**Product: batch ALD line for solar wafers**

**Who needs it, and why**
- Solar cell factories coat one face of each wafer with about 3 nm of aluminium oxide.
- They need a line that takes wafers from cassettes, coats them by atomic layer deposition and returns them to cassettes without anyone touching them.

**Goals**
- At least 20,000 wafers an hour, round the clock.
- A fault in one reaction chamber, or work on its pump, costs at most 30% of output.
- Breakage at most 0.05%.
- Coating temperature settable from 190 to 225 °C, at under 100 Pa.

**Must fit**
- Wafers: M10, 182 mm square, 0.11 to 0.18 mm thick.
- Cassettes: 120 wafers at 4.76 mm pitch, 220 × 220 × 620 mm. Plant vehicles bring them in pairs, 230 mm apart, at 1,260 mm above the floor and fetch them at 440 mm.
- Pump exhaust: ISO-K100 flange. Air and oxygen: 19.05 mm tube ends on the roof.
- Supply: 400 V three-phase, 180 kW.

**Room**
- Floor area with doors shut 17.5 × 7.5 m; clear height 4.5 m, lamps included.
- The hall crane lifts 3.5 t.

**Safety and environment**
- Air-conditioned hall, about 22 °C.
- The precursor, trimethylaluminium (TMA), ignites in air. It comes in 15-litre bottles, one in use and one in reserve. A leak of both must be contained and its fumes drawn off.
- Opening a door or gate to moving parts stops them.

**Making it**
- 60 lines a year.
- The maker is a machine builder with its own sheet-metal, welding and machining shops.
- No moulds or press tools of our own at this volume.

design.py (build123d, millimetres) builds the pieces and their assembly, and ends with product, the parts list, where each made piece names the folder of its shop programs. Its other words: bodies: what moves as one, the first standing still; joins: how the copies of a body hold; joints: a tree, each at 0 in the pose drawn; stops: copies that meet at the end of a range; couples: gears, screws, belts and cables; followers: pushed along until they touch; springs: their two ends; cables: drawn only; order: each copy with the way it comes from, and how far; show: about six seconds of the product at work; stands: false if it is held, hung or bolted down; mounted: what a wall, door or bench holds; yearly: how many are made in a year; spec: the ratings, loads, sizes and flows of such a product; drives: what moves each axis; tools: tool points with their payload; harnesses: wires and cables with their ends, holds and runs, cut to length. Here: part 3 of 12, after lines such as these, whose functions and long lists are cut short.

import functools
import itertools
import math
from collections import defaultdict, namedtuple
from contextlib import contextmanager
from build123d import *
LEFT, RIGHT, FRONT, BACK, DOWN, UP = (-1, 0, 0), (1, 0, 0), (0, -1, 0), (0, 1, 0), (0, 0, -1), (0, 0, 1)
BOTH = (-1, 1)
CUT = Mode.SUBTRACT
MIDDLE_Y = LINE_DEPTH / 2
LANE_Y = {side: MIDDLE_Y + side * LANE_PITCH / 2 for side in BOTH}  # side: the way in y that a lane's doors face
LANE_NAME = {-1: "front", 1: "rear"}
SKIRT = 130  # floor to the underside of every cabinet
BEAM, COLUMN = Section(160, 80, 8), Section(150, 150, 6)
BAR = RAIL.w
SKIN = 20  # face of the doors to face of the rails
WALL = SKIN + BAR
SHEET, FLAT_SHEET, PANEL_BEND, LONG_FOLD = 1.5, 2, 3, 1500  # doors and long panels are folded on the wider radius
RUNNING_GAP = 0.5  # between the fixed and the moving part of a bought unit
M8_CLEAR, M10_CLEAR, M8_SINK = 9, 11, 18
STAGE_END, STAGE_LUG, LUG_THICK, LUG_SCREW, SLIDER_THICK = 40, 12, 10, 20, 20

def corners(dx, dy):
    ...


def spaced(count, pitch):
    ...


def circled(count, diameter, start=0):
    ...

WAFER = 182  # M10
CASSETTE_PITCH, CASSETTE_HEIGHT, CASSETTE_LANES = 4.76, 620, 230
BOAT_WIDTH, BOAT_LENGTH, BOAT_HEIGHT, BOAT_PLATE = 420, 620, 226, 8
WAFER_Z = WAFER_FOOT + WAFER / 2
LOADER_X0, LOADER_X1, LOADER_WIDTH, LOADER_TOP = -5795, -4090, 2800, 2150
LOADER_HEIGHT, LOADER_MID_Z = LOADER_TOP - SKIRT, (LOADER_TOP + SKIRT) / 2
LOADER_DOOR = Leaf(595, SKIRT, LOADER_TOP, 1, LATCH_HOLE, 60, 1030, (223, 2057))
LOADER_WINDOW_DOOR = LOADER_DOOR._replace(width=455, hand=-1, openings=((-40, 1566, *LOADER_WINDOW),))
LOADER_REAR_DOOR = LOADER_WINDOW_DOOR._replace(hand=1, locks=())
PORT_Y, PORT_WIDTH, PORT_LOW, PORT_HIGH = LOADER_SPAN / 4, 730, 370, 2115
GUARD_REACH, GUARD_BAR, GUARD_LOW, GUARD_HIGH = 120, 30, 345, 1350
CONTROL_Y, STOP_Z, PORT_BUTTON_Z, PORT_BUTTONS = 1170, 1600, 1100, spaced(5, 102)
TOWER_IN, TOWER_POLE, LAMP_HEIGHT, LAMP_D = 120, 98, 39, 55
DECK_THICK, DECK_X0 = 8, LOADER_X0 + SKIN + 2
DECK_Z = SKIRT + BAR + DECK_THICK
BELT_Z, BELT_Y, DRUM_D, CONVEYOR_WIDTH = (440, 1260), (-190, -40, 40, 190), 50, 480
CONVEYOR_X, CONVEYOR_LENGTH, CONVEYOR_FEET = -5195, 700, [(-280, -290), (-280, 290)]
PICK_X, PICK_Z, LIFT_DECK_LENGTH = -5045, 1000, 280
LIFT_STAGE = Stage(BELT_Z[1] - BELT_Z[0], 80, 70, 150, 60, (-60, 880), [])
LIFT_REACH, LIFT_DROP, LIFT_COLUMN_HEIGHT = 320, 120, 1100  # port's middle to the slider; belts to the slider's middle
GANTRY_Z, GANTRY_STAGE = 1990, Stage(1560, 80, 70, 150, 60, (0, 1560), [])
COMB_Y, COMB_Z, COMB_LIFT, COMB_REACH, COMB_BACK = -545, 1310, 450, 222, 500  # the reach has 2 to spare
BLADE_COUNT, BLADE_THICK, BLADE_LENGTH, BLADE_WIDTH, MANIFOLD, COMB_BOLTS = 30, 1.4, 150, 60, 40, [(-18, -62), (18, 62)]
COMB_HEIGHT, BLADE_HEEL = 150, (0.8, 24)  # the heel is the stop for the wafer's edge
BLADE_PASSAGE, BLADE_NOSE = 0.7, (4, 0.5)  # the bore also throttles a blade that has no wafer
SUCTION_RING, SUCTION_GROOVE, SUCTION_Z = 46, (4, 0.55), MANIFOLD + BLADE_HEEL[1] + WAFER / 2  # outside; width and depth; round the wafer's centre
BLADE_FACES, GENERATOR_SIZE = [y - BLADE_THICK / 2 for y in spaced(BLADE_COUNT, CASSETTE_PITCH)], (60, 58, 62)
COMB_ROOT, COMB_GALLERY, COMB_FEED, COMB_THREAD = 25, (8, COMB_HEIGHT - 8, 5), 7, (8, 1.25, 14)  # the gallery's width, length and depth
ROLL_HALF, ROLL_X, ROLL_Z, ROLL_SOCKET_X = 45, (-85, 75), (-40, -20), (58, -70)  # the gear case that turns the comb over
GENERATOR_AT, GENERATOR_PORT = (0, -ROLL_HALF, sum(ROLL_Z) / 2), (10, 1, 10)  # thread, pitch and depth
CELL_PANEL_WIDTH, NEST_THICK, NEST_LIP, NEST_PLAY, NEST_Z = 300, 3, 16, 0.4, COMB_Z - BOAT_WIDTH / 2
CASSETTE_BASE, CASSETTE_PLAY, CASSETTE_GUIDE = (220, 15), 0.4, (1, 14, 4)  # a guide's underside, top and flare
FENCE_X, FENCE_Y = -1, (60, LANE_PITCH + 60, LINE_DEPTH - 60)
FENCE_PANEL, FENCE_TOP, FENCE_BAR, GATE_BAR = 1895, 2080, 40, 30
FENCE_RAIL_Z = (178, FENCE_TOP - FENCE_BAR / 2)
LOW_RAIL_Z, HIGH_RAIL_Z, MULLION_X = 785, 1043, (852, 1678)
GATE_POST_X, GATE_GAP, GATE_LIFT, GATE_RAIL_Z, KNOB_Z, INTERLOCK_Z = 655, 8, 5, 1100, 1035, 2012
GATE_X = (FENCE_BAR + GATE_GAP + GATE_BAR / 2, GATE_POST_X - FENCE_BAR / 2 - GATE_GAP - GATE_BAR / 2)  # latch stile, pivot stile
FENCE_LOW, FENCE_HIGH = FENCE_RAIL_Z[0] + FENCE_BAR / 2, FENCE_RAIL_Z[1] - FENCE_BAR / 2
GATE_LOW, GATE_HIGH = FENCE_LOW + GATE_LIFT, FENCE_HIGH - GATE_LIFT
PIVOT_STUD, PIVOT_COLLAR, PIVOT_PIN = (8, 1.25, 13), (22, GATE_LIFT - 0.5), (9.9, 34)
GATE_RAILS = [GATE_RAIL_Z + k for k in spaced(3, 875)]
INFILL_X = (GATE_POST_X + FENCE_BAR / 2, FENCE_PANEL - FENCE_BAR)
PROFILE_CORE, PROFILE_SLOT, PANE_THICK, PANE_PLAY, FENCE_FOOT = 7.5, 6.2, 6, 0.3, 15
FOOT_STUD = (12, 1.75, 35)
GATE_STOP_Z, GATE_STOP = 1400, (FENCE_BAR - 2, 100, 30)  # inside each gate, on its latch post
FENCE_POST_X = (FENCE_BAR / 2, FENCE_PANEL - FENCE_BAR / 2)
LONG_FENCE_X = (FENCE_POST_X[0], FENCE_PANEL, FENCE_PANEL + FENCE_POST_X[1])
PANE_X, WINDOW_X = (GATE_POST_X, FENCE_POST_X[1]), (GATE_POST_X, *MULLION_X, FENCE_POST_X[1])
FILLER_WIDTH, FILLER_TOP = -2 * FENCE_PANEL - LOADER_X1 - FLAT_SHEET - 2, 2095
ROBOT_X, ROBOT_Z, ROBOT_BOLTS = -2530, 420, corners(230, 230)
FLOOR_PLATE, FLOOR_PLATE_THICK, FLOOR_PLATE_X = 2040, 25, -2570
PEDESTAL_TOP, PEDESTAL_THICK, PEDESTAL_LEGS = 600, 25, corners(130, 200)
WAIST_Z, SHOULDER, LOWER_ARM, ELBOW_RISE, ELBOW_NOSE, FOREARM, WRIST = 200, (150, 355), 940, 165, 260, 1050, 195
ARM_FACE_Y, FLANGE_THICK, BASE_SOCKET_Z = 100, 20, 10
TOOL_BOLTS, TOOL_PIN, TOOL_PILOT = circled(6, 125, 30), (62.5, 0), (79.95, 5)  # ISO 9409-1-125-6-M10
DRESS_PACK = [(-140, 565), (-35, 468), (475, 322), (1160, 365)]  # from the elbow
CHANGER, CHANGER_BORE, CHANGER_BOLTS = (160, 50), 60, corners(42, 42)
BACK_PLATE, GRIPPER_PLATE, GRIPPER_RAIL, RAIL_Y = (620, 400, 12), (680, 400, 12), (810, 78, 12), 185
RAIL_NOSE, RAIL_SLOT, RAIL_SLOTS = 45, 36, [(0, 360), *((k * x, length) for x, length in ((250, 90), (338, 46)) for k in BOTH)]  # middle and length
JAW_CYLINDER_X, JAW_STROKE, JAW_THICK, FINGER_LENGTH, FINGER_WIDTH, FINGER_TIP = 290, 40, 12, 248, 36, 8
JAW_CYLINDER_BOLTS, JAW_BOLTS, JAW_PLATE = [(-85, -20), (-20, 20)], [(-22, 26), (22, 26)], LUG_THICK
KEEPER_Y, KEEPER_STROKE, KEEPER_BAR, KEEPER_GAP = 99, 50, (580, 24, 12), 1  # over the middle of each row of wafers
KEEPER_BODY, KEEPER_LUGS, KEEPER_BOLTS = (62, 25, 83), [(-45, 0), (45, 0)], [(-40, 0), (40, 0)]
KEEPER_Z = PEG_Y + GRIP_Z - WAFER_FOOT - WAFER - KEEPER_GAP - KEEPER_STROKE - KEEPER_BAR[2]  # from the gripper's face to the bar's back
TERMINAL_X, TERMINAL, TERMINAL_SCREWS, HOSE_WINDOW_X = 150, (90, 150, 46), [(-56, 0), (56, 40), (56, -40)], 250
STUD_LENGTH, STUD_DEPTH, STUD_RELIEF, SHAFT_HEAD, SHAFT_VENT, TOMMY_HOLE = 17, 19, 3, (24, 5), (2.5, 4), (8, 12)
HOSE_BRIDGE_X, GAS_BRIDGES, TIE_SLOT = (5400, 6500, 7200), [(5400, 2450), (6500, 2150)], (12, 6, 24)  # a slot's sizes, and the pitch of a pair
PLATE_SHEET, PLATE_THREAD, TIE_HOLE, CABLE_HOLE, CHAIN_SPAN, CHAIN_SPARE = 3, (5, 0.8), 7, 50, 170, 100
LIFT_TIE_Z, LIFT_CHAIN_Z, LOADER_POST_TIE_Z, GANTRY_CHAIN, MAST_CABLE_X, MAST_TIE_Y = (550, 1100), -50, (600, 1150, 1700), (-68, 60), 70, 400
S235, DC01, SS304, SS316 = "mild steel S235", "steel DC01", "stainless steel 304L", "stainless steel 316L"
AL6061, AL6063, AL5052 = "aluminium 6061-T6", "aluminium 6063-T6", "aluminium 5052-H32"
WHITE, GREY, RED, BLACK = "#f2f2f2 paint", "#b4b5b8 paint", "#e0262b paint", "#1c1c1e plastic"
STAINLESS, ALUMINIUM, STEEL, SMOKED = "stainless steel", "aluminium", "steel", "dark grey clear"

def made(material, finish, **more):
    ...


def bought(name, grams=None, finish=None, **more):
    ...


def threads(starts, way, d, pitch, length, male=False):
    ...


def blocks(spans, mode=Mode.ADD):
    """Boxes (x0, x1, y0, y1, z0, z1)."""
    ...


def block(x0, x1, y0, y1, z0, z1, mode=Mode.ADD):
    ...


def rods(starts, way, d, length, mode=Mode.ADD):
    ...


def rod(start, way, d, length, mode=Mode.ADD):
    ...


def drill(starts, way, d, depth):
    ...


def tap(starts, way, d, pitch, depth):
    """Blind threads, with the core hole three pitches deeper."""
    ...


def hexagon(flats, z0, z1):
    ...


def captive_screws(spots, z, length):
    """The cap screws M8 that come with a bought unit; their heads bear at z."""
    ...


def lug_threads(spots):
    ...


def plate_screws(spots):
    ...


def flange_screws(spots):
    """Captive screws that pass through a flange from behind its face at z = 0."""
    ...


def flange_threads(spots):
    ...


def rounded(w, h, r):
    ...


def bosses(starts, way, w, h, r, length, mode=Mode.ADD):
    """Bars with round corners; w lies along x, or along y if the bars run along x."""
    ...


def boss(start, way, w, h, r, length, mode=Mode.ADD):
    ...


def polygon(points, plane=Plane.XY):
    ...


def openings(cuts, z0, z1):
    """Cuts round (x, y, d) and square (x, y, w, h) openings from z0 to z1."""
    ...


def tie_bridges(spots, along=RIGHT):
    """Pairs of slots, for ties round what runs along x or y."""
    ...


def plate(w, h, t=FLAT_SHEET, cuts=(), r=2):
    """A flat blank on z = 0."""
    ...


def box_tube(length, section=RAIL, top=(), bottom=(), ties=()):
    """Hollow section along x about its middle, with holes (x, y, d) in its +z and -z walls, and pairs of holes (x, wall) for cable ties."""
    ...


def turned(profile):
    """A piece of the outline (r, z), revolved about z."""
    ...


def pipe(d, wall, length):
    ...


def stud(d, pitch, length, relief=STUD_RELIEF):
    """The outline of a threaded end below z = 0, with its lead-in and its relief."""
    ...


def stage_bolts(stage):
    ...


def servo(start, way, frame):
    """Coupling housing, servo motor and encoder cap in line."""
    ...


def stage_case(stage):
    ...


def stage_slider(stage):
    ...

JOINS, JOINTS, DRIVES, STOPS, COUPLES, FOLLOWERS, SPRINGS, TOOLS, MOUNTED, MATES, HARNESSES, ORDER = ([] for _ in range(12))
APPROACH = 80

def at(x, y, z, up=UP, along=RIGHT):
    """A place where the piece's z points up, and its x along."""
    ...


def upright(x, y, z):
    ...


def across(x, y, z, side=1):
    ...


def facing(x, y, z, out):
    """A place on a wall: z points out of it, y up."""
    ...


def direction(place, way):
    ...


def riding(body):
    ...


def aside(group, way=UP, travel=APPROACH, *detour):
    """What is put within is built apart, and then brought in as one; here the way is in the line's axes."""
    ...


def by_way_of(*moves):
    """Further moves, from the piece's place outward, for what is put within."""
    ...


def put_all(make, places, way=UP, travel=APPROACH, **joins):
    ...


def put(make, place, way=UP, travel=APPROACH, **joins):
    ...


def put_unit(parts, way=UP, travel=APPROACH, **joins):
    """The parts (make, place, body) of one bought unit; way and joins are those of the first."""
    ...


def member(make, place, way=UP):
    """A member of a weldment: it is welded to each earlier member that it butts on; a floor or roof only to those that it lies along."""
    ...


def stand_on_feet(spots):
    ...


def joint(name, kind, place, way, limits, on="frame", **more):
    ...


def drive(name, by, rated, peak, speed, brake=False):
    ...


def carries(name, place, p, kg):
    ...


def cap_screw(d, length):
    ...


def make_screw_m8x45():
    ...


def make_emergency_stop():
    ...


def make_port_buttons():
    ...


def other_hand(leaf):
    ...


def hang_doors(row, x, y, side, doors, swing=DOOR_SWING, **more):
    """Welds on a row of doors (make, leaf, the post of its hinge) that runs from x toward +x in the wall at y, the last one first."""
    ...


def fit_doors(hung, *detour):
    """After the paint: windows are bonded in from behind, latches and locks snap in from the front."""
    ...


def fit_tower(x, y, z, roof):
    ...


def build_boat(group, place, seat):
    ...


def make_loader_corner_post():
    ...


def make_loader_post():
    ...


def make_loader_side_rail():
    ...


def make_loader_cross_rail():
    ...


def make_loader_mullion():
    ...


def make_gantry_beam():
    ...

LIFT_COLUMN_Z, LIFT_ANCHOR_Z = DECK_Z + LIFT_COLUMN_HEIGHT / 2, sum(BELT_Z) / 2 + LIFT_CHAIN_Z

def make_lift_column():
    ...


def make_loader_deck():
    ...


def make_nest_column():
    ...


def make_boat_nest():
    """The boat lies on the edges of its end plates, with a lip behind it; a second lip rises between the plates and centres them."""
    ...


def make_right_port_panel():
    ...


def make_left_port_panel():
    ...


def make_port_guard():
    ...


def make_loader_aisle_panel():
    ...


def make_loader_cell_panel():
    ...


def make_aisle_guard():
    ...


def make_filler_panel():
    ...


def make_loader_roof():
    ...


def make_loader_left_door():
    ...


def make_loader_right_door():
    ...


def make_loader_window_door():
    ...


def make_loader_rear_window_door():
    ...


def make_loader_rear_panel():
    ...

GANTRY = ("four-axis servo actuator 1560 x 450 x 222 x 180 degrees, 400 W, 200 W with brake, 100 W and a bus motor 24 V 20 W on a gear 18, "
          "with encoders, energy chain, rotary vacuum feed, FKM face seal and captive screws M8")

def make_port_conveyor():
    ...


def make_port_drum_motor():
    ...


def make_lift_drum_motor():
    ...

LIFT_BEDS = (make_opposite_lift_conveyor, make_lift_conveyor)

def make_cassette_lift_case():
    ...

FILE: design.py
@bought("cassette for 120 M10 wafers, pitch 4.76", 2600, "#3a3a3e plastic", material="PVDF", prop=True)
def make_cassette():
    with BuildPart() as cassette:  # open toward +x; its slots are left out
        for z in (0, CASSETTE_HEIGHT - CASSETTE_BASE[1]):
            boss((0, 0, z), UP, CASSETTE_BASE[0], CASSETTE_BASE[0], 12, CASSETTE_BASE[1])
        rods([*corners(50, WAFER / 2 + 7), (-WAFER / 2 - 7, -45), (-WAFER / 2 - 7, 45)], UP, 18, CASSETTE_HEIGHT)
    return cassette.part


@bought(GANTRY, 18_500, ALUMINIUM, threads=lug_threads(stage_bolts(GANTRY_STAGE)))
def make_gantry_track():
    (y, z), stroke = GANTRY_CHAIN, GANTRY_STAGE.stroke
    with BuildPart() as track:
        add(stage_case(GANTRY_STAGE))
        blocks([(-150, stroke + 110, y, y + 2, 15, 155), *((x - 15, x + 15, y, 0, 20, 35) for x in (200, stroke / 2, stroke - 200))])  # the chain lies flat on this shelf
        drill([(x, y, z + k) for x in (stroke / 2, stroke + 70) for k in spaced(2, TIE_SLOT[2])], BACK, TIE_HOLE, 2)
    return track.part


@bought(GANTRY, 9500, ALUMINIUM)
def make_gantry_mast():
    """Like all parts of the gantry: x along the track, y down, z toward the cassettes."""
    face, (y, z) = GANTRY_STAGE.height + SLIDER_THICK, GANTRY_CHAIN
    with BuildPart() as mast:
        add(stage_slider(GANTRY_STAGE))
        block(-40, 40, -40, GANTRY_Z - COMB_Z + COMB_LIFT / 2 + 90, face, face + 70)
        block(40, 115, -40, 0, face, face + 70)
        servo((80, 0, face + 35), BACK, 60)
        blocks([(-20, 20, y, -20, face + 70, face + 76), (-20, 20, y, y + 3, face + 70, z + CHAIN_SPAN + 25)])  # the chain's moving end
        drill([(0, y, z + CHAIN_SPAN + k) for k in spaced(2, TIE_SLOT[2])], BACK, TIE_HOLE, 3)
        block(40, MAST_CABLE_X + 25, MAST_TIE_Y - 25, GANTRY_Z - COMB_Z + 25, face + 67, face + 70)  # the arm's cable hangs from here
        openings(tie_bridges([(MAST_CABLE_X, MAST_TIE_Y), (MAST_CABLE_X, GANTRY_Z - COMB_Z)], BACK), face + 67, face + 70)
    return mast.part


@bought(GANTRY, 3600, ALUMINIUM)
def make_gantry_arm():
    face = GANTRY_STAGE.height + SLIDER_THICK + 70
    with BuildPart() as arm:
        block(-45, 45, -65, 65, face + RUNNING_GAP, face + 20)
        boss((0, 0, face + 20), UP, 70, 90, 6, COMB_BACK + ROLL_Z[0] - face - 25)
        drill([(0, k * 25, COMB_BACK + ROLL_Z[0]) for k in BOTH], DOWN, 16.4, COMB_REACH + 72)
        servo((0, -64, COMB_BACK - 210), UP, 40)
        block(30, MAST_CABLE_X + 25, -20, 20, face + CHAIN_SPAN - 3, face + CHAIN_SPAN)
        openings(tie_bridges([(MAST_CABLE_X, 0)], BACK), face + CHAIN_SPAN - 3, face + CHAIN_SPAN)
    return arm.part


@bought(GANTRY, 2300, STEEL, threads=threads([GENERATOR_AT], BACK, *GENERATOR_PORT))
def make_gantry_ram():
    back, front = ROLL_Z
    with BuildPart() as ram:
        block(*ROLL_X, -ROLL_HALF, ROLL_HALF, back, front)
        rod((0, 0, front), UP, 80, -front - LUG_THICK - RUNNING_GAP)
        rods([(0, k * 25, back) for k in BOTH], DOWN, 16, COMB_REACH + 70)
        servo((ROLL_X[0] + 22, 0, back), DOWN, 36)
        drill([(0, 0, 0)], DOWN, 40.1, -front + RUNNING_GAP)
        drill([(0, 0, 0)], DOWN, COMB_FEED, -back - 5)
        drill([GENERATOR_AT], BACK, 6, ROLL_HALF)
        tap([GENERATOR_AT], BACK, *GENERATOR_PORT)
    return ram.part


@bought(GANTRY, 300, ALUMINIUM, threads=flange_threads(COMB_BOLTS))
def make_gantry_roll_flange():
    with BuildPart() as flange:
        block(-BLADE_WIDTH / 2, BLADE_WIDTH / 2, -COMB_HEIGHT / 2, COMB_HEIGHT / 2, -LUG_THICK, 0)
        rod((0, 0, 0), DOWN, 40, -ROLL_Z[1])
        drill([(0, 0, 0)], DOWN, COMB_FEED, -ROLL_Z[1])
        flange_screws(COMB_BOLTS)
    return flange.part


@made("ceramic Al2O3", "#ece8dc plastic")
def make_suction_comb():
    """Each blade holds its wafer by a ring groove round the wafer's centre, with a closed land on all sides."""
    (step_, heel), (width, depth), (nose, taper), x, tip = BLADE_HEEL, SUCTION_GROOVE, BLADE_NOSE, BLADE_WIDTH / 2, MANIFOLD + BLADE_LENGTH
    blade = [(-step_, MANIFOLD), (-step_, MANIFOLD + heel), (0, MANIFOLD + heel), (0, tip - nose), (taper, tip),
             (BLADE_THICK - taper, tip), (BLADE_THICK, tip - nose), (BLADE_THICK, MANIFOLD)]
    root = [(COMB_HEIGHT / 2, MANIFOLD), (COMB_HEIGHT / 2, COMB_ROOT), (-COMB_HEIGHT / 2, COMB_ROOT), (-COMB_HEIGHT / 2, MANIFOLD)]
    ring = pipe(SUCTION_RING, width, depth)
    with BuildPart() as comb:  # the blades are formed and lapped singly and bonded by their roots; they are drawn as one block
        extrude(polygon([*root, *((face + y, z) for face in BLADE_FACES for y, z in blade)], Plane.YZ), x, both=True)
        add([at(0, y, SUCTION_Z, BACK) * ring for y in BLADE_FACES], mode=CUT)
        drill([(0, y + BLADE_THICK / 2) for y in BLADE_FACES], UP, BLADE_PASSAGE, SUCTION_Z - SUCTION_RING / 2 + width - 1)
    return comb.part


@made(AL6061, "dark grey anodised aluminium")
def make_comb_manifold():
    width, length, depth = COMB_GALLERY
    with BuildPart() as manifold:
        block(-BLADE_WIDTH / 2, BLADE_WIDTH / 2, -COMB_HEIGHT / 2, COMB_HEIGHT / 2, 0, COMB_ROOT)
        with BuildSketch(Plane.XY.offset(COMB_ROOT)):
            SlotOverall(length, width, 90)
        extrude(amount=-depth, mode=CUT)
        tap(COMB_BOLTS, UP, *COMB_THREAD)
        drill([(0, 0)], UP, COMB_FEED, COMB_ROOT)
    return manifold.part


@bought("electric vacuum generator 24 V 25 W with vacuum switch and release valve, swivel stem M10 x 1 with FKM seal", 330, BLACK, material="PA6",
        threads=threads([(0, 0, 0)], DOWN, *GENERATOR_PORT[:2], 7, male=True))
def make_vacuum_generator():
    with BuildPart() as generator:
        rod((0, 0, -7), UP, GENERATOR_PORT[0], 8)
        hexagon(14, 0, 6)
        boss((0, -20, 6), UP, *GENERATOR_SIZE[:2], 8, GENERATOR_SIZE[2] - 6)
        drill([(0, 0, -7)], UP, 6, 20)
    return generator.part


def weld_loader(side):
    """Frame, fixed skin and doors; gives the port panels, the nest, the roof and the doors."""
    y, half, mid_x = LANE_Y[side], LOADER_WIDTH / 2, (LOADER_X0 + LOADER_X1) / 2
    rail_y, levels, end_x = half - SKIN - BAR / 2, (SKIRT + BAR / 2, LOADER_TOP - BAR / 2), (LOADER_X0 + SKIN + BAR / 2, LOADER_X1 - BAR / 2)
    member(make_loader_cross_rail, across(PICK_X, y, levels[0]))
    corner, post, sill, head, port, cell = ({} for _ in range(6))
    for k in BOTH:
        sill[k] = member(make_loader_side_rail, at(mid_x, y + k * rail_y, levels[0]))
        corner[k] = member(make_loader_corner_post, at(LOADER_X0 + BAR / 2, y + k * (half - WALL / 2), LOADER_MID_Z, (0, -k, 0), (0, 0, -k)), (-k, 0, 0))
        post[k] = member(make_loader_post, upright(end_x[1], y + k * rail_y, LOADER_MID_Z), RIGHT)
        head[k] = member(make_loader_side_rail, at(mid_x, y + k * rail_y, levels[1]))
    for x in end_x:
        for z in levels:
            member(make_loader_cross_rail, across(x, y, z))
    stand_on_feet([(x, y + k * rail_y) for x in (end_x[0] + BAR / 2, end_x[1] - BAR / 2) for k in BOTH] + [(end_x[0] + BAR / 2, y)])
    mullion = member(make_loader_mullion, upright(LOADER_X0 + BAR + 2 * LOADER_DOOR.width, y + side * rail_y, LOADER_MID_Z))
    member(make_loader_deck, at((DECK_X0 + LOADER_X1) / 2, y, DECK_Z - DECK_THICK * (side < 0), (0, 0, -side)), (0, 0, -side))
    member(make_gantry_beam, at(LOADER_X1 - BEAM.h / 2, y, GANTRY_Z, LEFT, BACK))
    column_y = PORT_Y + LIFT_REACH + LIFT_STAGE.height + SLIDER_THICK + BEAM.h / 2
    for k in BOTH:
        member(make_lift_column, at(PICK_X, y + k * column_y, LIFT_COLUMN_Z, (0, -k, 0), UP), RIGHT)
    column = member(make_nest_column, upright(PICK_X, y, (DECK_Z + NEST_Z - NEST_THICK) / 2), RIGHT)
    nest = put(make_boat_nest, Pos(PICK_X, y, NEST_Z - NEST_THICK), weld=column)
    roof = member(make_loader_roof, at(mid_x, y, LOADER_TOP + FLAT_SHEET * (side > 0), (0, 0, -side)), (0, 0, -side))
    for k, make in zip(BOTH, (make_right_port_panel, make_left_port_panel)):
        cell[k] = member(make_loader_cell_panel, facing(LOADER_X1, y + k * (half - CELL_PANEL_WIDTH / 2), LOADER_MID_Z, RIGHT))
        port[k] = put(make, facing(LOADER_X0, y + k * PORT_Y, LOADER_MID_Z, LEFT), weld=[corner[k], *port.values()])
        for edge in BOTH:
            guard = at(LOADER_X0 - GUARD_REACH / 2, y + k * PORT_Y + edge * PORT_WIDTH / 2, (GUARD_LOW + GUARD_HIGH) / 2, (0, -edge, 0))
            put(make_port_guard, guard, LEFT, weld=port[k])
    put(make_loader_aisle_panel, facing(mid_x + BAR / 2, y - side * half, LOADER_MID_Z, (0, -side, 0)), weld=[corner[-side], cell[-side]])
    for k in sorted({-1, side}):
        put(make_filler_panel, facing(LOADER_X1 + FLAT_SHEET + FILLER_WIDTH / 2, y + k * half, (SKIRT + FILLER_TOP) / 2, (0, k, 0)), weld=cell[k])
    if side < 0:
        put(make_aisle_guard, facing(LOADER_X1 + FLAT_SHEET, MIDDLE_Y - BAR / 2, LOADER_MID_Z, RIGHT), weld=cell[1])
    if side < 0:
        doors = [(make_loader_left_door, LOADER_DOOR, corner[side]), (make_loader_right_door, other_hand(LOADER_DOOR), mullion), (make_loader_window_door, LOADER_WINDOW_DOOR, post[side])]
    else:
        put(make_loader_rear_panel, facing(LOADER_X0 + BAR + LOADER_DOOR.width, y + half, LOADER_MID_Z, BACK), weld=[sill[side], head[side]])
        doors = [(make_loader_rear_window_door, LOADER_REAR_DOOR, post[side])]
    return port, nest, roof, hang_doors(f"{LANE_NAME[side]} loader", LOADER_X1 - sum(leaf.width for _, leaf, _ in doors), y + side * half, side, doors)


def fit_port(name, y, k, loaded):
    """Cassettes come in on the upper belts and leave on the lower; the lift holds them before the comb. k: the side of the lift's column."""
    drum = DRUM_D / 2 + 3
    foot = Pos(CONVEYOR_X, y, DECK_Z)
    belts = {f"{name} {level} belt": Pos(CONVEYOR_X - drum, y, z - drum) for level, z in zip(("lower", "upper"), BELT_Z)}
    with by_way_of((150, 0, 0)):
        stand, *drums = put_unit([(make_port_conveyor, foot), *((make_port_drum_motor, place, belt) for belt, place in belts.items())], travel=12)
    for (belt, place), motor in zip(belts.items(), drums):
        joint(belt, "hinge", place, BACK, None)
        drive(belt, (stand, motor), 3, 6, 690)

    lift, belt, risen = f"{name} lift", f"{name} lift belt", PICK_Z - BELT_Z[0]
    top = LIFT_STAGE.height + SLIDER_THICK
    stage = at(PICK_X, y + k * (LIFT_REACH + top), BELT_Z[0] - LIFT_DROP, (0, -k, 0), UP)
    slider = stage * Pos(risen, 0, 0)
    deck = at(PICK_X, y, PICK_Z, UP, (k, 0, 0))
    axle = deck * Pos(LIFT_DECK_LENGTH / 2 - drum, 0, -drum)
    case, bed, motor = put_unit([(make_cassette_lift_case, stage), (LIFT_BEDS[k > 0], deck, lift), (make_lift_drum_motor, axle, belt)])
    joint(lift, "slide", slider, RIGHT, (-risen, LIFT_STAGE.stroke - risen))
    drive(lift, (case, bed), 700, 2000, 500, brake=True)
    if loaded:
        with riding(lift):
            put(make_cassette, deck * Pos(0, -CASSETTE_LANES / 2, 0) * Rot(0, 0, 90 - 90 * k), rests=bed)
    joint(belt, "hinge", axle, BACK, None, on=lift)
    drive(belt, (bed, motor), 3, 6, 690)
    carries(bed, deck, (0, BELT_Y[1], 0), 8)


def fit_gantry(lane, y):
    """The comb draws thirty wafers out of a cassette, turns them on edge and slides them into the boat, which lies on its side, so that none sags.
    It turns the next thirty the other way and slides them into the same slots, back to back."""
    travel, lift, reach, roll = (f"{lane} comb {word}" for word in ("travel", "lift", "reach", "roll"))
    start = COMB_Y + GANTRY_STAGE.stroke / 2
    track = at(LOADER_X1 - BEAM.h, y - GANTRY_STAGE.stroke / 2, GANTRY_Z, LEFT, BACK)
    mast = track * Pos(start, 0, 0)
    arm = mast * Pos(0, GANTRY_Z - COMB_Z, 0)
    ram = arm * Pos(0, 0, COMB_BACK)
    with by_way_of((0, 0, -200), (1000, 0, 0)):
        parts = put_unit([(make_gantry_track, track), (make_gantry_mast, mast, travel), (make_gantry_arm, arm, lift), (make_gantry_ram, ram, reach), (make_gantry_roll_flange, ram, roll)])
    with aside(f"{lane} comb", LEFT, 12, (0, -COMB_Y, 0)), riding(roll):
        comb = put(make_suction_comb, ram, glue=put(make_comb_manifold, ram))
    with riding(reach), by_way_of((0, -COMB_Y, 0)):
        put(make_vacuum_generator, ram * at(*GENERATOR_AT, FRONT), travel=20)
    joint(travel, "slide", mast, RIGHT, (-start, GANTRY_STAGE.stroke - start))
    joint(lift, "slide", arm, FRONT, (-COMB_LIFT / 2, COMB_LIFT / 2), on=travel)
    joint(reach, "slide", ram, UP, (0, COMB_REACH), on=lift)
    joint(roll, "hinge", ram * Pos(0, 0, ROLL_Z[1]), UP, (-90, 90), on=reach)
    drive(travel, parts[0:2], 350, 1000, 1000)
    drive(lift, parts[1:3], 350, 1000, 500, brake=True)
    drive(reach, parts[2:4], 170, 500, 500)
    drive(roll, parts[3:5], 0.9, 2.7, 720)
    carries(comb, ram, (0, CASSETTE_PITCH / 2, SUCTION_Z), 0.4)


def build_loader(side):
    y, lane = LANE_Y[side], LANE_NAME[side]
    with aside(f"{lane} loader", LEFT):
        port, nest, roof, doors = weld_loader(side)
        fit_loader_guards(side, doors)
        fit_doors(doors)
        for number, k in enumerate(BOTH, 1):
            put(make_emergency_stop, facing(LOADER_X0, y + k * CONTROL_Y, STOP_Z, LEFT), snap=port[k])
            with by_way_of((0, k * (PORT_Y - CONTROL_Y), 0)):
                put(make_port_buttons, at(LOADER_X0, y + k * CONTROL_Y, PORT_BUTTON_Z, LEFT, UP), DOWN, snap=port[k])
            fit_port(f"{lane} port {number}", y + k * PORT_Y, k, loaded=number == 1)
        fit_gantry(lane, y)
        fit_tower(LOADER_X0 + TOWER_IN, y + side * (LOADER_WIDTH / 2 - TOWER_IN), LOADER_TOP + FLAT_SHEET, roof)
        if side < 0:
            build_boat("boat in the loader", at(PICK_X - WAFER_Z, y, COMB_Z, RIGHT, UP), nest)


# ======== Fence: slotted profiles, screwed through one into the core of the next, with the panes in their slots

@functools.cache
def profile_section(size):
    h, slot = size / 2, PROFILE_SLOT / 2
    half = [(slot, h), (slot, h - 2.5), (h / 2, h - 2.5), (h / 2, h / 2 + 2), (PROFILE_CORE - 2, PROFILE_CORE)]
    side = [(h - 1, h), *half, *((-x, y) for x, y in half[::-1]), (1 - h, h)]
    with BuildSketch() as section:
        Polygon(*side, *((-y, x) for x, y in side), *((-x, -y) for x, y in side), *((y, -x) for x, y in side), align=None)
        Circle(3.4, mode=CUT)
    return section.face()


def profile(start, end, size=FENCE_BAR, tapped=28, bolts=(), holes=()):
    """A profile along x with its ends tapped M8. Screws cross it at bolts, with their heads toward +z; holes (x, d) come from -z."""
    with BuildPart() as bar:
        extrude(Plane.YZ * profile_section(size), end - start)
        drill([(0, 0, 0), (end - start - tapped, 0, 0)] if tapped else [], RIGHT, 8, tapped)
        drill([(x - start, 0, -size / 2) for x in bolts], UP, M8_CLEAR, size)
        drill([(x - start, 0, PROFILE_CORE) for x in bolts], UP, 14, size / 2)
        for x, d in holes:
            drill([(x - start, 0, -size / 2)], UP, d, size)
    return bar.part


@made(AL6063, ALUMINIUM)
def make_fence_post():
    with BuildPart() as post:
        add(profile(FENCE_FOOT, FENCE_TOP, tapped=0, bolts=(*FENCE_RAIL_Z, LOW_RAIL_Z, HIGH_RAIL_Z)))
        tap([(0, 0, 0)], RIGHT, *FOOT_STUD[:2], FOOT_STUD[2] + 3)
    return post.part


@made(AL6063, ALUMINIUM)
def make_gate_post():
    return profile(FENCE_LOW, FENCE_HIGH, bolts=[LOW_RAIL_Z, HIGH_RAIL_Z])

@made(AL6063, ALUMINIUM)
def make_long_fence_rail():
    return profile(FENCE_BAR, 2 * FENCE_PANEL - FENCE_BAR, bolts=[GATE_POST_X, FENCE_PANEL], holes=[(GATE_X[1], 10)])


@made(AL6063, ALUMINIUM)
def make_fence_pivot_rail():
    return profile(FENCE_BAR, INFILL_X[1], bolts=[GATE_POST_X, *MULLION_X], holes=[(GATE_X[1], 10)])


@made(AL6063, ALUMINIUM)
def make_fence_sill():
    return profile(*INFILL_X, bolts=MULLION_X)


@made(AL6063, ALUMINIUM)
def make_fence_mullion():
    return profile(LOW_RAIL_Z + FENCE_BAR / 2, FENCE_HIGH, GATE_BAR)


@made(AL6063, ALUMINIUM, threads=threads([(0, 0, 0), (GATE_HIGH - GATE_LOW - 14, 0, 0)], RIGHT, 8, 1.25, 14))
def make_gate_stile():
    return profile(GATE_LOW, GATE_HIGH, GATE_BAR, 14, GATE_RAILS)


@made(AL6063, ALUMINIUM)
def make_gate_rail():
    return profile(GATE_X[0] + GATE_BAR / 2, GATE_X[1] - GATE_BAR / 2, GATE_BAR)


@made("stainless steel 303", STAINLESS, threads=threads([(0, 0, -STUD_RELIEF)], DOWN, *PIVOT_STUD[:2], PIVOT_STUD[2] - STUD_RELIEF, male=True))
def make_gate_pivot():
    (collar_d, collar), (d, tip) = PIVOT_COLLAR, PIVOT_PIN
    return turned([*stud(*PIVOT_STUD), (collar_d / 2, 0), (collar_d / 2, collar), (d / 2, collar), (d / 2, tip - 1), (d / 2 - 1, tip), (0, tip)])


@bought("fence foot 38 x 130 x 15 with stud M12 of class 8.8 and two anchor holes", 600, "zinc steel", material=S235, threads=threads([(0, 0, FENCE_FOOT)], UP, *FOOT_STUD, male=True))
def make_fence_foot():
    with BuildPart() as foot:
        add(plate(FENCE_BAR - 2, 130, FENCE_FOOT, [(0, k * 45, M10_CLEAR) for k in BOTH], r=8))
        rod((0, 0, FENCE_FOOT), UP, *FOOT_STUD[::2])
    return foot.part


FENCE_CLEARANCE = FENCE_RAIL_Z[0] - FENCE_BAR / 2


@bought("fence support 158 with M8 stud and anchor pad", 620, "zinc steel", material=S235, threads=threads([(0, 0, FENCE_LOW - 10)], UP, 8, 1.25, 30, male=True))
def make_fence_support():
    return turned([(0, 0), (40, 0), (40, 6), (10, 14), (10, FENCE_CLEARANCE), (4, FENCE_CLEARANCE), (4, FENCE_LOW + 20), (0, FENCE_LOW + 20)])


def fence_pane(xs, zs, notches=()):
    """Between the axes of four profiles, about its middle."""
    w, h = (b - a - 2 * (PROFILE_CORE + PANE_PLAY) for a, b in (xs, zs))
    return plate(w, h, PANE_THICK, [(x - sum(xs) / 2, h / 2, 24, 20) for x in notches])


def below(rail):
    return FENCE_RAIL_Z[0], rail


def above(rail):
    return rail, FENCE_RAIL_Z[1]


@made("PC", SMOKED)
def make_wide_pane():
    return fence_pane(LONG_FENCE_X[:2], FENCE_RAIL_Z)


@made("PC", SMOKED)
def make_rear_pane():
    return fence_pane((GATE_POST_X, FENCE_PANEL), FENCE_RAIL_Z)


@made("PC", SMOKED)
def make_lower_pane():
    return fence_pane(PANE_X, below(HIGH_RAIL_Z))


@made("PC", SMOKED)
def make_upper_pane():
    return fence_pane(PANE_X, above(HIGH_RAIL_Z))


@made("PC", SMOKED)
def make_sill_pane():
    return fence_pane(PANE_X, below(LOW_RAIL_Z), MULLION_X)


@made("PC", SMOKED)
def make_side_pane():
    return fence_pane(WINDOW_X[:2], above(LOW_RAIL_Z))


@made("PC", SMOKED)
def make_middle_pane():
    return fence_pane(MULLION_X, above(LOW_RAIL_Z))


@made("PC", SMOKED)
def make_gate_pane():
    return fence_pane(GATE_X, GATE_RAILS[:2])


@bought("guard interlock switch 24 V with holding magnet, on a slot clip", 140, "#e4e4e6 plastic", material="PA6")
def make_gate_interlock():
    h = FENCE_BAR / 2
    with BuildPart() as switch:  # origin on the post's axis; the gate shuts against it
        block(-15, GATE_X[0] - h + 40, h, h + 22, -20, 20)
        block(GATE_X[0] - h - 12, GATE_X[0] - h + 40, GATE_BAR / 2, h, -20, 20)
        blocks([(-PROFILE_SLOT / 2, PROFILE_SLOT / 2, h - 3, h, -20, 20), (-9, 9, h - 6, h - 2.5, -20, 20)])
    return switch.part


@bought("emergency stop button with two breaking contacts, in a box 38 x 100 on a slot clip", 150, "#d01820 plastic", material="PA6")
def make_gate_emergency_stop():
    w, h, depth = GATE_STOP
    with BuildPart() as box:
        boss((0, 0, 0), UP, w, h, 4, depth)
        add(Pos(0, 0, depth) * turned([(0, 0), (12, 0), (12, 12), (18, 12), (18, 22), (12, 26), (0, 26)]))
        blocks([(-PROFILE_SLOT / 2, PROFILE_SLOT / 2, -20, 20, -3, 0), (-9, 9, -20, 20, -6, -2.5)])
    return box.part


@bought("knob 32 on a slot clip", 25, "#f2f2f2 plastic", material="PA6")
def make_gate_knob():
    with BuildPart() as knob:
        add(turned([(0, 0), (10, 0), (8, 14), (16, 20), (16, 28), (10, 33), (0, 33)]))
        blocks([(-PROFILE_SLOT / 2, PROFILE_SLOT / 2, -10, 10, -3, 0), (-7, 7, -10, 10, -5, -2.5)])
    return knob.part


def gate_swing():
    """The gate opens until its rails meet the corner of its post."""
    x, y = GATE_GAP + GATE_BAR / 2, FENCE_BAR / 2 - 1
    return round(180 - math.degrees(math.asin(GATE_BAR / 2 / math.hypot(x, y)) + math.atan2(y, x)), 1)


def fence_screws(panel, spots, head):
    put_all(make_screw_m8x45, [panel * at(x, 0, z, head, BACK) * Pos(0, 0, PROFILE_CORE) for x, z in spots], travel=60)


def fit_pane(make, panel, xs, zs, way):
    put(make, panel * facing(sum(xs) / 2, PANE_THICK / 2, sum(zs) / 2, FRONT), way)


def build_gate(name, panel, out):
    with aside(name + " leaf"), riding(name):
        rails = []
        for k, z in enumerate(GATE_RAILS):
            if k:
                fit_pane(make_gate_pane, panel, GATE_X, GATE_RAILS[k - 1:k + 1], BACK)
            rails.append(put(make_gate_rail, panel * Pos(GATE_X[0] + GATE_BAR / 2, 0, z)))
        stiles = []
        for x, head in zip(GATE_X, (LEFT, RIGHT)):
            stiles.append(put(make_gate_stile, panel * at(x, 0, GATE_LOW, head, UP)))
            fence_screws(panel, [(x, z) for z in GATE_RAILS], head)
        put(make_gate_knob, panel * facing(GATE_X[0], out * GATE_BAR / 2, KNOB_Z, (0, out, 0)), FRONT, KNOB_Z, clamp=stiles[0])
        for z, way in ((GATE_LOW, DOWN), (GATE_HIGH, UP)):
            put(make_gate_pivot, panel * at(GATE_X[1], 0, z, way))
    return stiles[0], rails[1]


def build_gate_panel(name, panel, out, window=False):
    """A panel with a gate at its first end; out: the side of the panel's y that it opens to."""
    waist = LOW_RAIL_Z if window else HIGH_RAIL_Z
    with aside(name + " panel"):
        put(make_fence_sill, panel * at(INFILL_X[0], 0, waist, DOWN))
        post = put(make_gate_post, panel * at(GATE_POST_X, 0, FENCE_LOW, LEFT, UP))
        fence_screws(panel, [(GATE_POST_X, waist)], LEFT)
        if window:
            put_all(make_fence_mullion, [panel * upright(x, 0, waist + FENCE_BAR / 2) for x in MULLION_X], RIGHT)
            fence_screws(panel, [(x, waist) for x in MULLION_X], DOWN)
            for k, make in enumerate((make_side_pane, make_middle_pane, make_side_pane)):
                fit_pane(make, panel, WINDOW_X[k:k + 2], above(waist), BACK)
        else:
            fit_pane(make_upper_pane, panel, PANE_X, above(waist), BACK)
        fit_pane(make_sill_pane if window else make_lower_pane, panel, PANE_X, below(waist), FRONT)
        put(make_fence_pivot_rail, panel * at(FENCE_BAR, 0, FENCE_RAIL_Z[0], DOWN))
        fence_screws(panel, [(GATE_POST_X, FENCE_RAIL_Z[0])], DOWN)
        stile, rail = build_gate(name, panel, out)
        put(make_fence_pivot_rail, panel * Pos(FENCE_BAR, 0, FENCE_RAIL_Z[1]))
        fence_screws(panel, [(x, FENCE_RAIL_Z[1]) for x in (GATE_POST_X, *(MULLION_X if window else ()))], UP)
        latch_gate(name, panel, out, post, stile, rail)
        stand_fence_post(panel, 1)
        screw_fence_post(panel, 1, waist)


def latch_gate(name, panel, out, post, stile, rail):
    """The gate shuts against its interlock, and opens against its post."""
    with aside(name + " latch post", direction(panel, LEFT)):
        latch_post = stand_fence_post(panel, 0)
        put(make_gate_emergency_stop, panel * facing(FENCE_POST_X[0], -out * FENCE_BAR / 2, GATE_STOP_Z, (0, -out, 0)), BACK, FENCE_TOP - GATE_STOP_Z + APPROACH, clamp=latch_post)
        switch = put(make_gate_interlock, panel * at(FENCE_POST_X[0], 0, INTERLOCK_Z, (0, 0, -out)), (0, 0, -out), 150, clamp=latch_post)
    screw_fence_post(panel, 0)
    joint(name, "hinge", panel * Pos(GATE_X[1], 0, GATE_RAIL_Z), (0, 0, -out), (0, gate_swing()))
    STOPS.extend([{"joint": name, "at": 0, "between": [stile, switch]}, {"joint": name, "at": gate_swing(), "between": [rail, post]}])


def stand_fence_post(panel, end):
    post = put(make_fence_post, panel * at(FENCE_POST_X[end], 0, FENCE_FOOT, (LEFT, RIGHT)[end], UP))
    MOUNTED.append(put(make_fence_foot, panel * Pos(FENCE_POST_X[end], 0, 0), DOWN))
    return post


def screw_fence_post(panel, end, *waist):
    fence_screws(panel, [(FENCE_POST_X[end], z) for z in (*FENCE_RAIL_Z, *waist)], (LEFT, RIGHT)[end])


def build_long_fence(name, panel, gate=None):
    """Two fields between two posts; the first may begin with a gate."""
    stile_x = [GATE_POST_X, FENCE_PANEL] if gate else [FENCE_PANEL]
    with aside(name):
        put(make_long_fence_rail, panel * at(FENCE_BAR, 0, FENCE_RAIL_Z[0], DOWN))
        stiles = put_all(make_gate_post, [panel * at(x, 0, FENCE_LOW, LEFT, UP) for x in stile_x], RIGHT)
        MOUNTED.append(put(make_fence_support, panel * Pos(FENCE_PANEL, 0, 0), DOWN))
        fit_pane(make_wide_pane, panel, LONG_FENCE_X[1:], FENCE_RAIL_Z, BACK)
        if gate:
            fence_screws(panel, [(GATE_POST_X, FENCE_RAIL_Z[0])], DOWN)
            fit_pane(make_rear_pane, panel, stile_x, FENCE_RAIL_Z, BACK)
            leaf = build_gate(gate, panel, -1)
        else:
            fit_pane(make_wide_pane, panel, LONG_FENCE_X[:2], FENCE_RAIL_Z, BACK)
        put(make_long_fence_rail, panel * Pos(FENCE_BAR, 0, FENCE_RAIL_Z[1]))
        fence_screws(panel, [(x, FENCE_RAIL_Z[1]) for x in stile_x], UP)
        if gate:
            latch_gate(gate, panel, -1, stiles[0], *leaf)
        for end in range(bool(gate), 2):
            stand_fence_post(panel * Pos(end * FENCE_PANEL, 0, 0), end)
            screw_fence_post(panel * Pos(end * FENCE_PANEL, 0, 0), end)


def build_fence():
    front, partition, rear = FENCE_Y
    left = FENCE_X - 2 * FENCE_PANEL
    build_long_fence("partition", Pos(left, partition, 0))
    build_gate_panel("right gate", at(FENCE_X, front, 0, UP, LEFT), 1)
    build_long_fence("rear fence", at(FENCE_X, rear, 0, UP, LEFT), "rear gate")
    build_gate_panel("left gate", Pos(left, front, 0), -1, window=True)


# ======== Robots. Each link has its origin on its own axis.

ROBOT = "six-axis servo robot, 70 kg, reach 2150, with encoders, brakes, dress pack and four base screws M20"


def cast_limb(plane, rows):
    """A casting that flows along the plane's normal through rows (along, middle x, middle y, w, h)."""
    loft([plane.offset(along) * Pos(x, y) * rounded(w, h, 0.32 * min(w, h)) for along, x, y, w, h in rows])


def hub(centre, d, y0, y1, edge=14):
    r = d / 2
    add(at(*centre, BACK) * turned([(0, y0), (r - edge, y0), (r, y0 + edge), (r, y1 - edge), (r - edge, y1), (0, y1)]))


def axis_motor(start, way, frame, length):
    boss(start, way, frame, frame, frame / 4, 0.7 * length)
    rod(start, way, 0.8 * frame, length)


@bought(ROBOT, 120_000, "#d8d8da paint", threads=threads([(*p, 0) for p in ROBOT_BOLTS], DOWN, 20, 2.5, 25, male=True))
def make_robot_base():
    top = WAIST_Z - RUNNING_GAP
    with BuildPart() as base:
        boss((0, 0, 0), UP, 540, 540, 40, 35)
        add([Pos(*p, 35) * cap_screw(20, 60) for p in ROBOT_BOLTS])
        add(turned([(0, 35), (235, 35), (200, 90), (195, 160), (210, 165), (210, top), (0, top)]))
        boss((-150, 0, 112), LEFT, 260, 165, 15, 270)  # connector box
        rods([(-420, y, z) for y in spaced(3, 75) for z in (80, 145)], LEFT, 42, 55)
        drill([(0, 0, 0)], UP, 190, BASE_SOCKET_Z)  # the cables come in from below
    return base.part


@bought(ROBOT, 190_000, "#d8d8da paint")
def make_robot_turret():
    x, z = SHOULDER
    with BuildPart() as turret:
        add(turned([(0, 0), (205, 0), (205, 40), (180, 62), (0, 62)]))
        cast_limb(Plane.XY, [(30, 10, -25, 300, 230), (170, 75, -20, 250, 205), (z, x, -15, 300, 190)])
        hub((x, 0, z), 385, -130, ARM_FACE_Y - RUNNING_GAP)
        drill([(x, -130, z)], BACK, 320, 25)
        axis_motor((x, -105, z), FRONT, 200, 250)
        boss((-135, -10, 50), UP, 190, 200, 30, 130)
        axis_motor((-135, -10, 180), UP, 176, 330)
    return turret.part


@bought(ROBOT, 105_000, "#d8d8da paint")
def make_robot_lower_arm():
    y = ARM_FACE_Y + 75
    with BuildPart() as arm:
        cast_limb(Plane.XY, [(0, 0, y, 280, 136), (220, 0, y, 215, 134), (480, 0, y, 165, 130), (720, 0, y, 160, 126), (LOWER_ARM, 0, y, 185, 122)])
        hub((0, 0, 0), 340, ARM_FACE_Y, ARM_FACE_Y + 155)
        hub((0, 0, LOWER_ARM), 240, ARM_FACE_Y, ARM_FACE_Y + 150)
    return arm.part


def dress_pack():
    with BuildPart() as pack:
        with BuildLine():
            FilletPolyline(*[(x, 0, z) for x, z in DRESS_PACK], radius=150)
        with BuildSketch(Plane((DRESS_PACK[0][0], 0, DRESS_PACK[0][1]), z_dir=(DRESS_PACK[1][0] - DRESS_PACK[0][0], 0, DRESS_PACK[1][1] - DRESS_PACK[0][1]))):
            Circle(21)
        sweep()
        rod((770, 0, 337), RIGHT, 66, 36)  # clamp
        blocks([(780, 796, -8, 8, 255, 310), (ELBOW_NOSE - 35, 796, -15, 15, 255, 265), (ELBOW_NOSE - 35, ELBOW_NOSE - 5, -15, 15, ELBOW_RISE, 385)])
    return pack.part


@bought(ROBOT, 98_500, "#d8d8da paint")
def make_robot_elbow():
    with BuildPart() as elbow:
        hub((0, 0, 0), 230, -105, ARM_FACE_Y - RUNNING_GAP)
        cast_limb(Plane.YZ, [(-105, 0, 140, 180, 200), (0, 0, 120, 188, 260), (130, 0, 140, 184, 230), (ELBOW_NOSE - 40, 0, ELBOW_RISE, 172, 172)])
        rod((ELBOW_NOSE - RUNNING_GAP, 0, ELBOW_RISE), LEFT, 166, 60)
        axis_motor((0, -105, 0), FRONT, 150, 170)
        rods([(-100, y, 135 + z) for y, z in circled(3, 104, 90)], LEFT, 76, 100)  # wrist motors
        add(dress_pack())
    return elbow.part


@bought(ROBOT, 48_000, "#d8d8da paint")
def make_robot_forearm():
    length = FOREARM - ELBOW_NOSE
    with BuildPart() as forearm:
        add(at(0, 0, 0, RIGHT, BACK) * turned([(0, 0), (82, 0), (82, 50), (66, 130), (58, length - 260), (72, length - 170), (72, length - 130), (0, length - 130)]))
        for k in BOTH:
            boss((length - 55, k * 50, 0), (0, k, 0), 240, 128, 60, 30)
    return forearm.part


@bought(ROBOT, 15_000, "#d8d8da paint")
def make_robot_wrist():
    nose = WRIST - FLANGE_THICK - RUNNING_GAP
    with BuildPart() as wrist:
        hub((0, 0, 0), 140, RUNNING_GAP - 50, 50 - RUNNING_GAP, 4)
        add(at(0, 0, 0, RIGHT, BACK) * turned([(0, 0), (48, 0), (48, nose - 25), (65, nose - 15), (65, nose), (0, nose)]))
    return wrist.part


@bought(ROBOT, 2500, STEEL, threads=threads([(x, y, 0) for x, y in TOOL_BOLTS], DOWN, 10, 1.5, 18))
def make_robot_flange():
    with BuildPart() as flange:  # ISO 9409-1-125-6-M10
        rod((0, 0, 0), DOWN, 160, FLANGE_THICK)
        drill([(0, 0)], DOWN, 80, 8)
        drill([*TOOL_BOLTS, TOOL_PIN], DOWN, 10, 18)
    return flange.part


@made(S235, GREY)
def make_robot_floor_plate():
    return plate(FLOOR_PLATE, FLOOR_PLATE, FLOOR_PLATE_THICK, [(x, y, 26) for x, y in corners(FLOOR_PLATE / 2 - 80, FLOOR_PLATE / 2 - 80)], r=20)


@made(S235, GREY)
def make_pedestal_leg():
    return box_tube(ROBOT_Z - PEDESTAL_THICK - FLOOR_PLATE_THICK, COLUMN._replace(wall=10))


@made(S235, GREY)
def make_pedestal_top():
    return plate(PEDESTAL_TOP, PEDESTAL_TOP, PEDESTAL_THICK, [(0, 0, 200), *((x, y, 20) for x, y in ROBOT_BOLTS)], r=20)


@bought("manual tool changer 160, ISO 9409-1-125-6-M10, with through bore 60, locking lever and captive screws M10 and M8", 2600, ALUMINIUM, material=AL6061,
        threads=[*threads([(*p, 0) for p in TOOL_BOLTS], DOWN, 10, 1.5, 15, male=True), *threads([(*p, CHANGER[1]) for p in CHANGER_BOLTS], UP, 8, 1.25, 10, male=True)])
def make_tool_changer():
    (d, height), (pilot, spigot), bore = CHANGER, TOOL_PILOT, CHANGER_BORE / 2
    seam = [(d / 2, height / 2 - 2), (d / 2 - 3, height / 2), (d / 2, height / 2 + 2)]
    with BuildPart() as changer:  # pilot and screws: ISO 9409-1-125-6-M10
        add(turned([(bore, -spigot), (pilot / 2 - 1, -spigot), (pilot / 2, 1 - spigot), (pilot / 2, 0), (d / 2, 0), *seam, (d / 2, height), (bore, height)]))
        rods([(*p, 0) for p in TOOL_BOLTS], DOWN, 10, 15)
        rods([(*p, height) for p in CHANGER_BOLTS], UP, 8, 10)
        rod((30, 0.4 * d, height / 2), BACK, 20, 36)
        boss((0, d / 2 + 12, height / 2), BACK, 84, 16, 6, 8)  # lever
    return changer.part


def on_both_halves(cuts):
    """The gripper is the same after half a turn."""
    return [(k * x, k * y, *size) for k in BOTH for x, y, *size in cuts]


@made(AL6061, ALUMINIUM)
def make_gripper_back_plate():
    windows = [(HOSE_WINDOW_X, 0, 70, 310), *((TERMINAL_X, k * 125, 90, 64) for k in BOTH), (0, 132, 160, 50)]
    tapped = [(TERMINAL_X + x, y, PLATE_THREAD[0]) for x, y in TERMINAL_SCREWS]
    return plate(*BACK_PLATE, [(0, 0, CHANGER_BORE), *((*p, 8) for p in CHANGER_BOLTS), *on_both_halves(windows + tapped)], r=15)


@made(AL6061, ALUMINIUM)
def make_gripper_rail():
    length, height, thick = GRIPPER_RAIL
    end = [(length / 2 - RAIL_NOSE, -height / 2), (length / 2, 10), (length / 2, height / 2)]
    with BuildPart() as rail:
        with BuildSketch() as outline:
            Polygon(*end, *((-x, y) for x, y in end[::-1]), align=None)
            fillet(outline.vertices(), 8)
        extrude(amount=thick)
        openings([(x, 4, slot, RAIL_SLOT) for x, slot in RAIL_SLOTS], 0, thick)
    return rail.part


@made(AL6061, ALUMINIUM)
def make_gripper_plate():
    tapped = [*((JAW_CYLINDER_X + x, y, 8) for x, y in JAW_CYLINDER_BOLTS), *((x, KEEPER_Y + y, 8) for x, y in KEEPER_LUGS)]
    windows = [(0, KEEPER_Y, KEEPER_BODY[0] + 8, KEEPER_BODY[1] + 8), *((195, k * 120, 230, 76) for k in BOTH)]
    return plate(*GRIPPER_PLATE, [(0, 0, 340, 124), *on_both_halves(windows + tapped)], r=15)


@bought("valve terminal 24 V with field bus, two 5/3 valves with closed centre, pressure regulator, two inputs M8 and three captive screws M5", 850, "#b9bcc2 plastic",
        material="PA6-GF30", threads=plate_screws(TERMINAL_SCREWS))
def make_gripper_valves():
    w, length, height = TERMINAL
    with BuildPart() as valves:
        boss((0, 0, 0), UP, w + 36, 100, 4, 3)
        boss((0, 0, 0), UP, w, length, 3, height - 14)
        bosses([(0, y, 0) for y in (-45, 0)], UP, w - 10, 40, 3, height)  # valves
        boss((-10, 50, 0), UP, w - 24, 46, 3, height - 6)  # bus node
        rods([(-25, y, height) for y in (-45, 0)], UP, 8, 3)  # hand overrides
        rods([(-w / 2, y, 20) for y in (-55, -30)], LEFT, 14, 16)  # silencers
        rods(TERMINAL_SCREWS, DOWN, PLATE_THREAD[0], 6)
        rods(TERMINAL_SCREWS, UP, 8.5, 8)
    return valves.part


KEEPER = "guided air cylinder 16 x 50 with two reed switches and captive screws M8"


@bought(KEEPER, 380, ALUMINIUM, threads=lug_threads(KEEPER_LUGS))
def make_keeper_cylinder():
    (w, thick, length), top = KEEPER_BODY, KEEPER_Z - LUG_THICK - 1
    with BuildPart() as body:
        boss((0, 0, top), DOWN, w, thick, 3, length)
        boss((0, 0, 0), UP, 2 * KEEPER_LUGS[1][0] + 18, thick, 3, LUG_THICK)
        captive_screws(KEEPER_LUGS, LUG_THICK, LUG_SCREW)
        drill([(x, 0, top) for x in spaced(2, 40)], DOWN, 10.2, length - 3)
    return body.part


@bought(KEEPER, 260, STEEL, threads=threads([(*p, KEEPER_Z) for p in KEEPER_BOLTS], UP, 8, 1.25, 8, male=True))
def make_keeper_cylinder_rods():
    with BuildPart() as ram:
        boss((0, 0, KEEPER_Z), DOWN, 2 * KEEPER_BOLTS[1][0] + 16, KEEPER_BAR[1], 3, LUG_THICK)
        rods([(x, 0, KEEPER_Z - LUG_THICK) for x in spaced(2, 40)], DOWN, 10, KEEPER_BODY[2] - 4)
        rods([(*p, KEEPER_Z) for p in KEEPER_BOLTS], UP, 8, 8)
    return ram.part


@made("PEEK", "#c8b89c plastic")
def make_keeper_bar():
    with BuildPart() as bar:  # it stands just clear of the wafers' edges, and keeps them in their slots while the boat is turned over
        Box(*KEEPER_BAR)
        drill([(*p, KEEPER_BAR[2] / 2) for p in KEEPER_BOLTS], DOWN, 8, KEEPER_BAR[2])
    return bar.part


JAW_CYLINDER = "guided air cylinder 32 x 40 with piloted check valves, two reed switches and captive screws M8"
JAW_RODS = [(0, y, 26) for y in spaced(2, 80)]


@bought(JAW_CYLINDER, 1300, ALUMINIUM, threads=lug_threads(JAW_CYLINDER_BOLTS))
def make_jaw_cylinder():
    with BuildPart() as body:
        boss((0, 0, 24), LEFT, 112, 48, 3, 105)
        drill(JAW_RODS, LEFT, 16.4, 100)
        drill([(x, y, LUG_THICK) for x, y in JAW_CYLINDER_BOLTS], UP, 14, 40)
        captive_screws(JAW_CYLINDER_BOLTS, LUG_THICK, LUG_SCREW)
    return body.part


def jaw_x():
    """From the cylinder's end to the inner face of the open jaw."""
    return BOAT_LENGTH / 2 + JAW_STROKE - JAW_CYLINDER_X
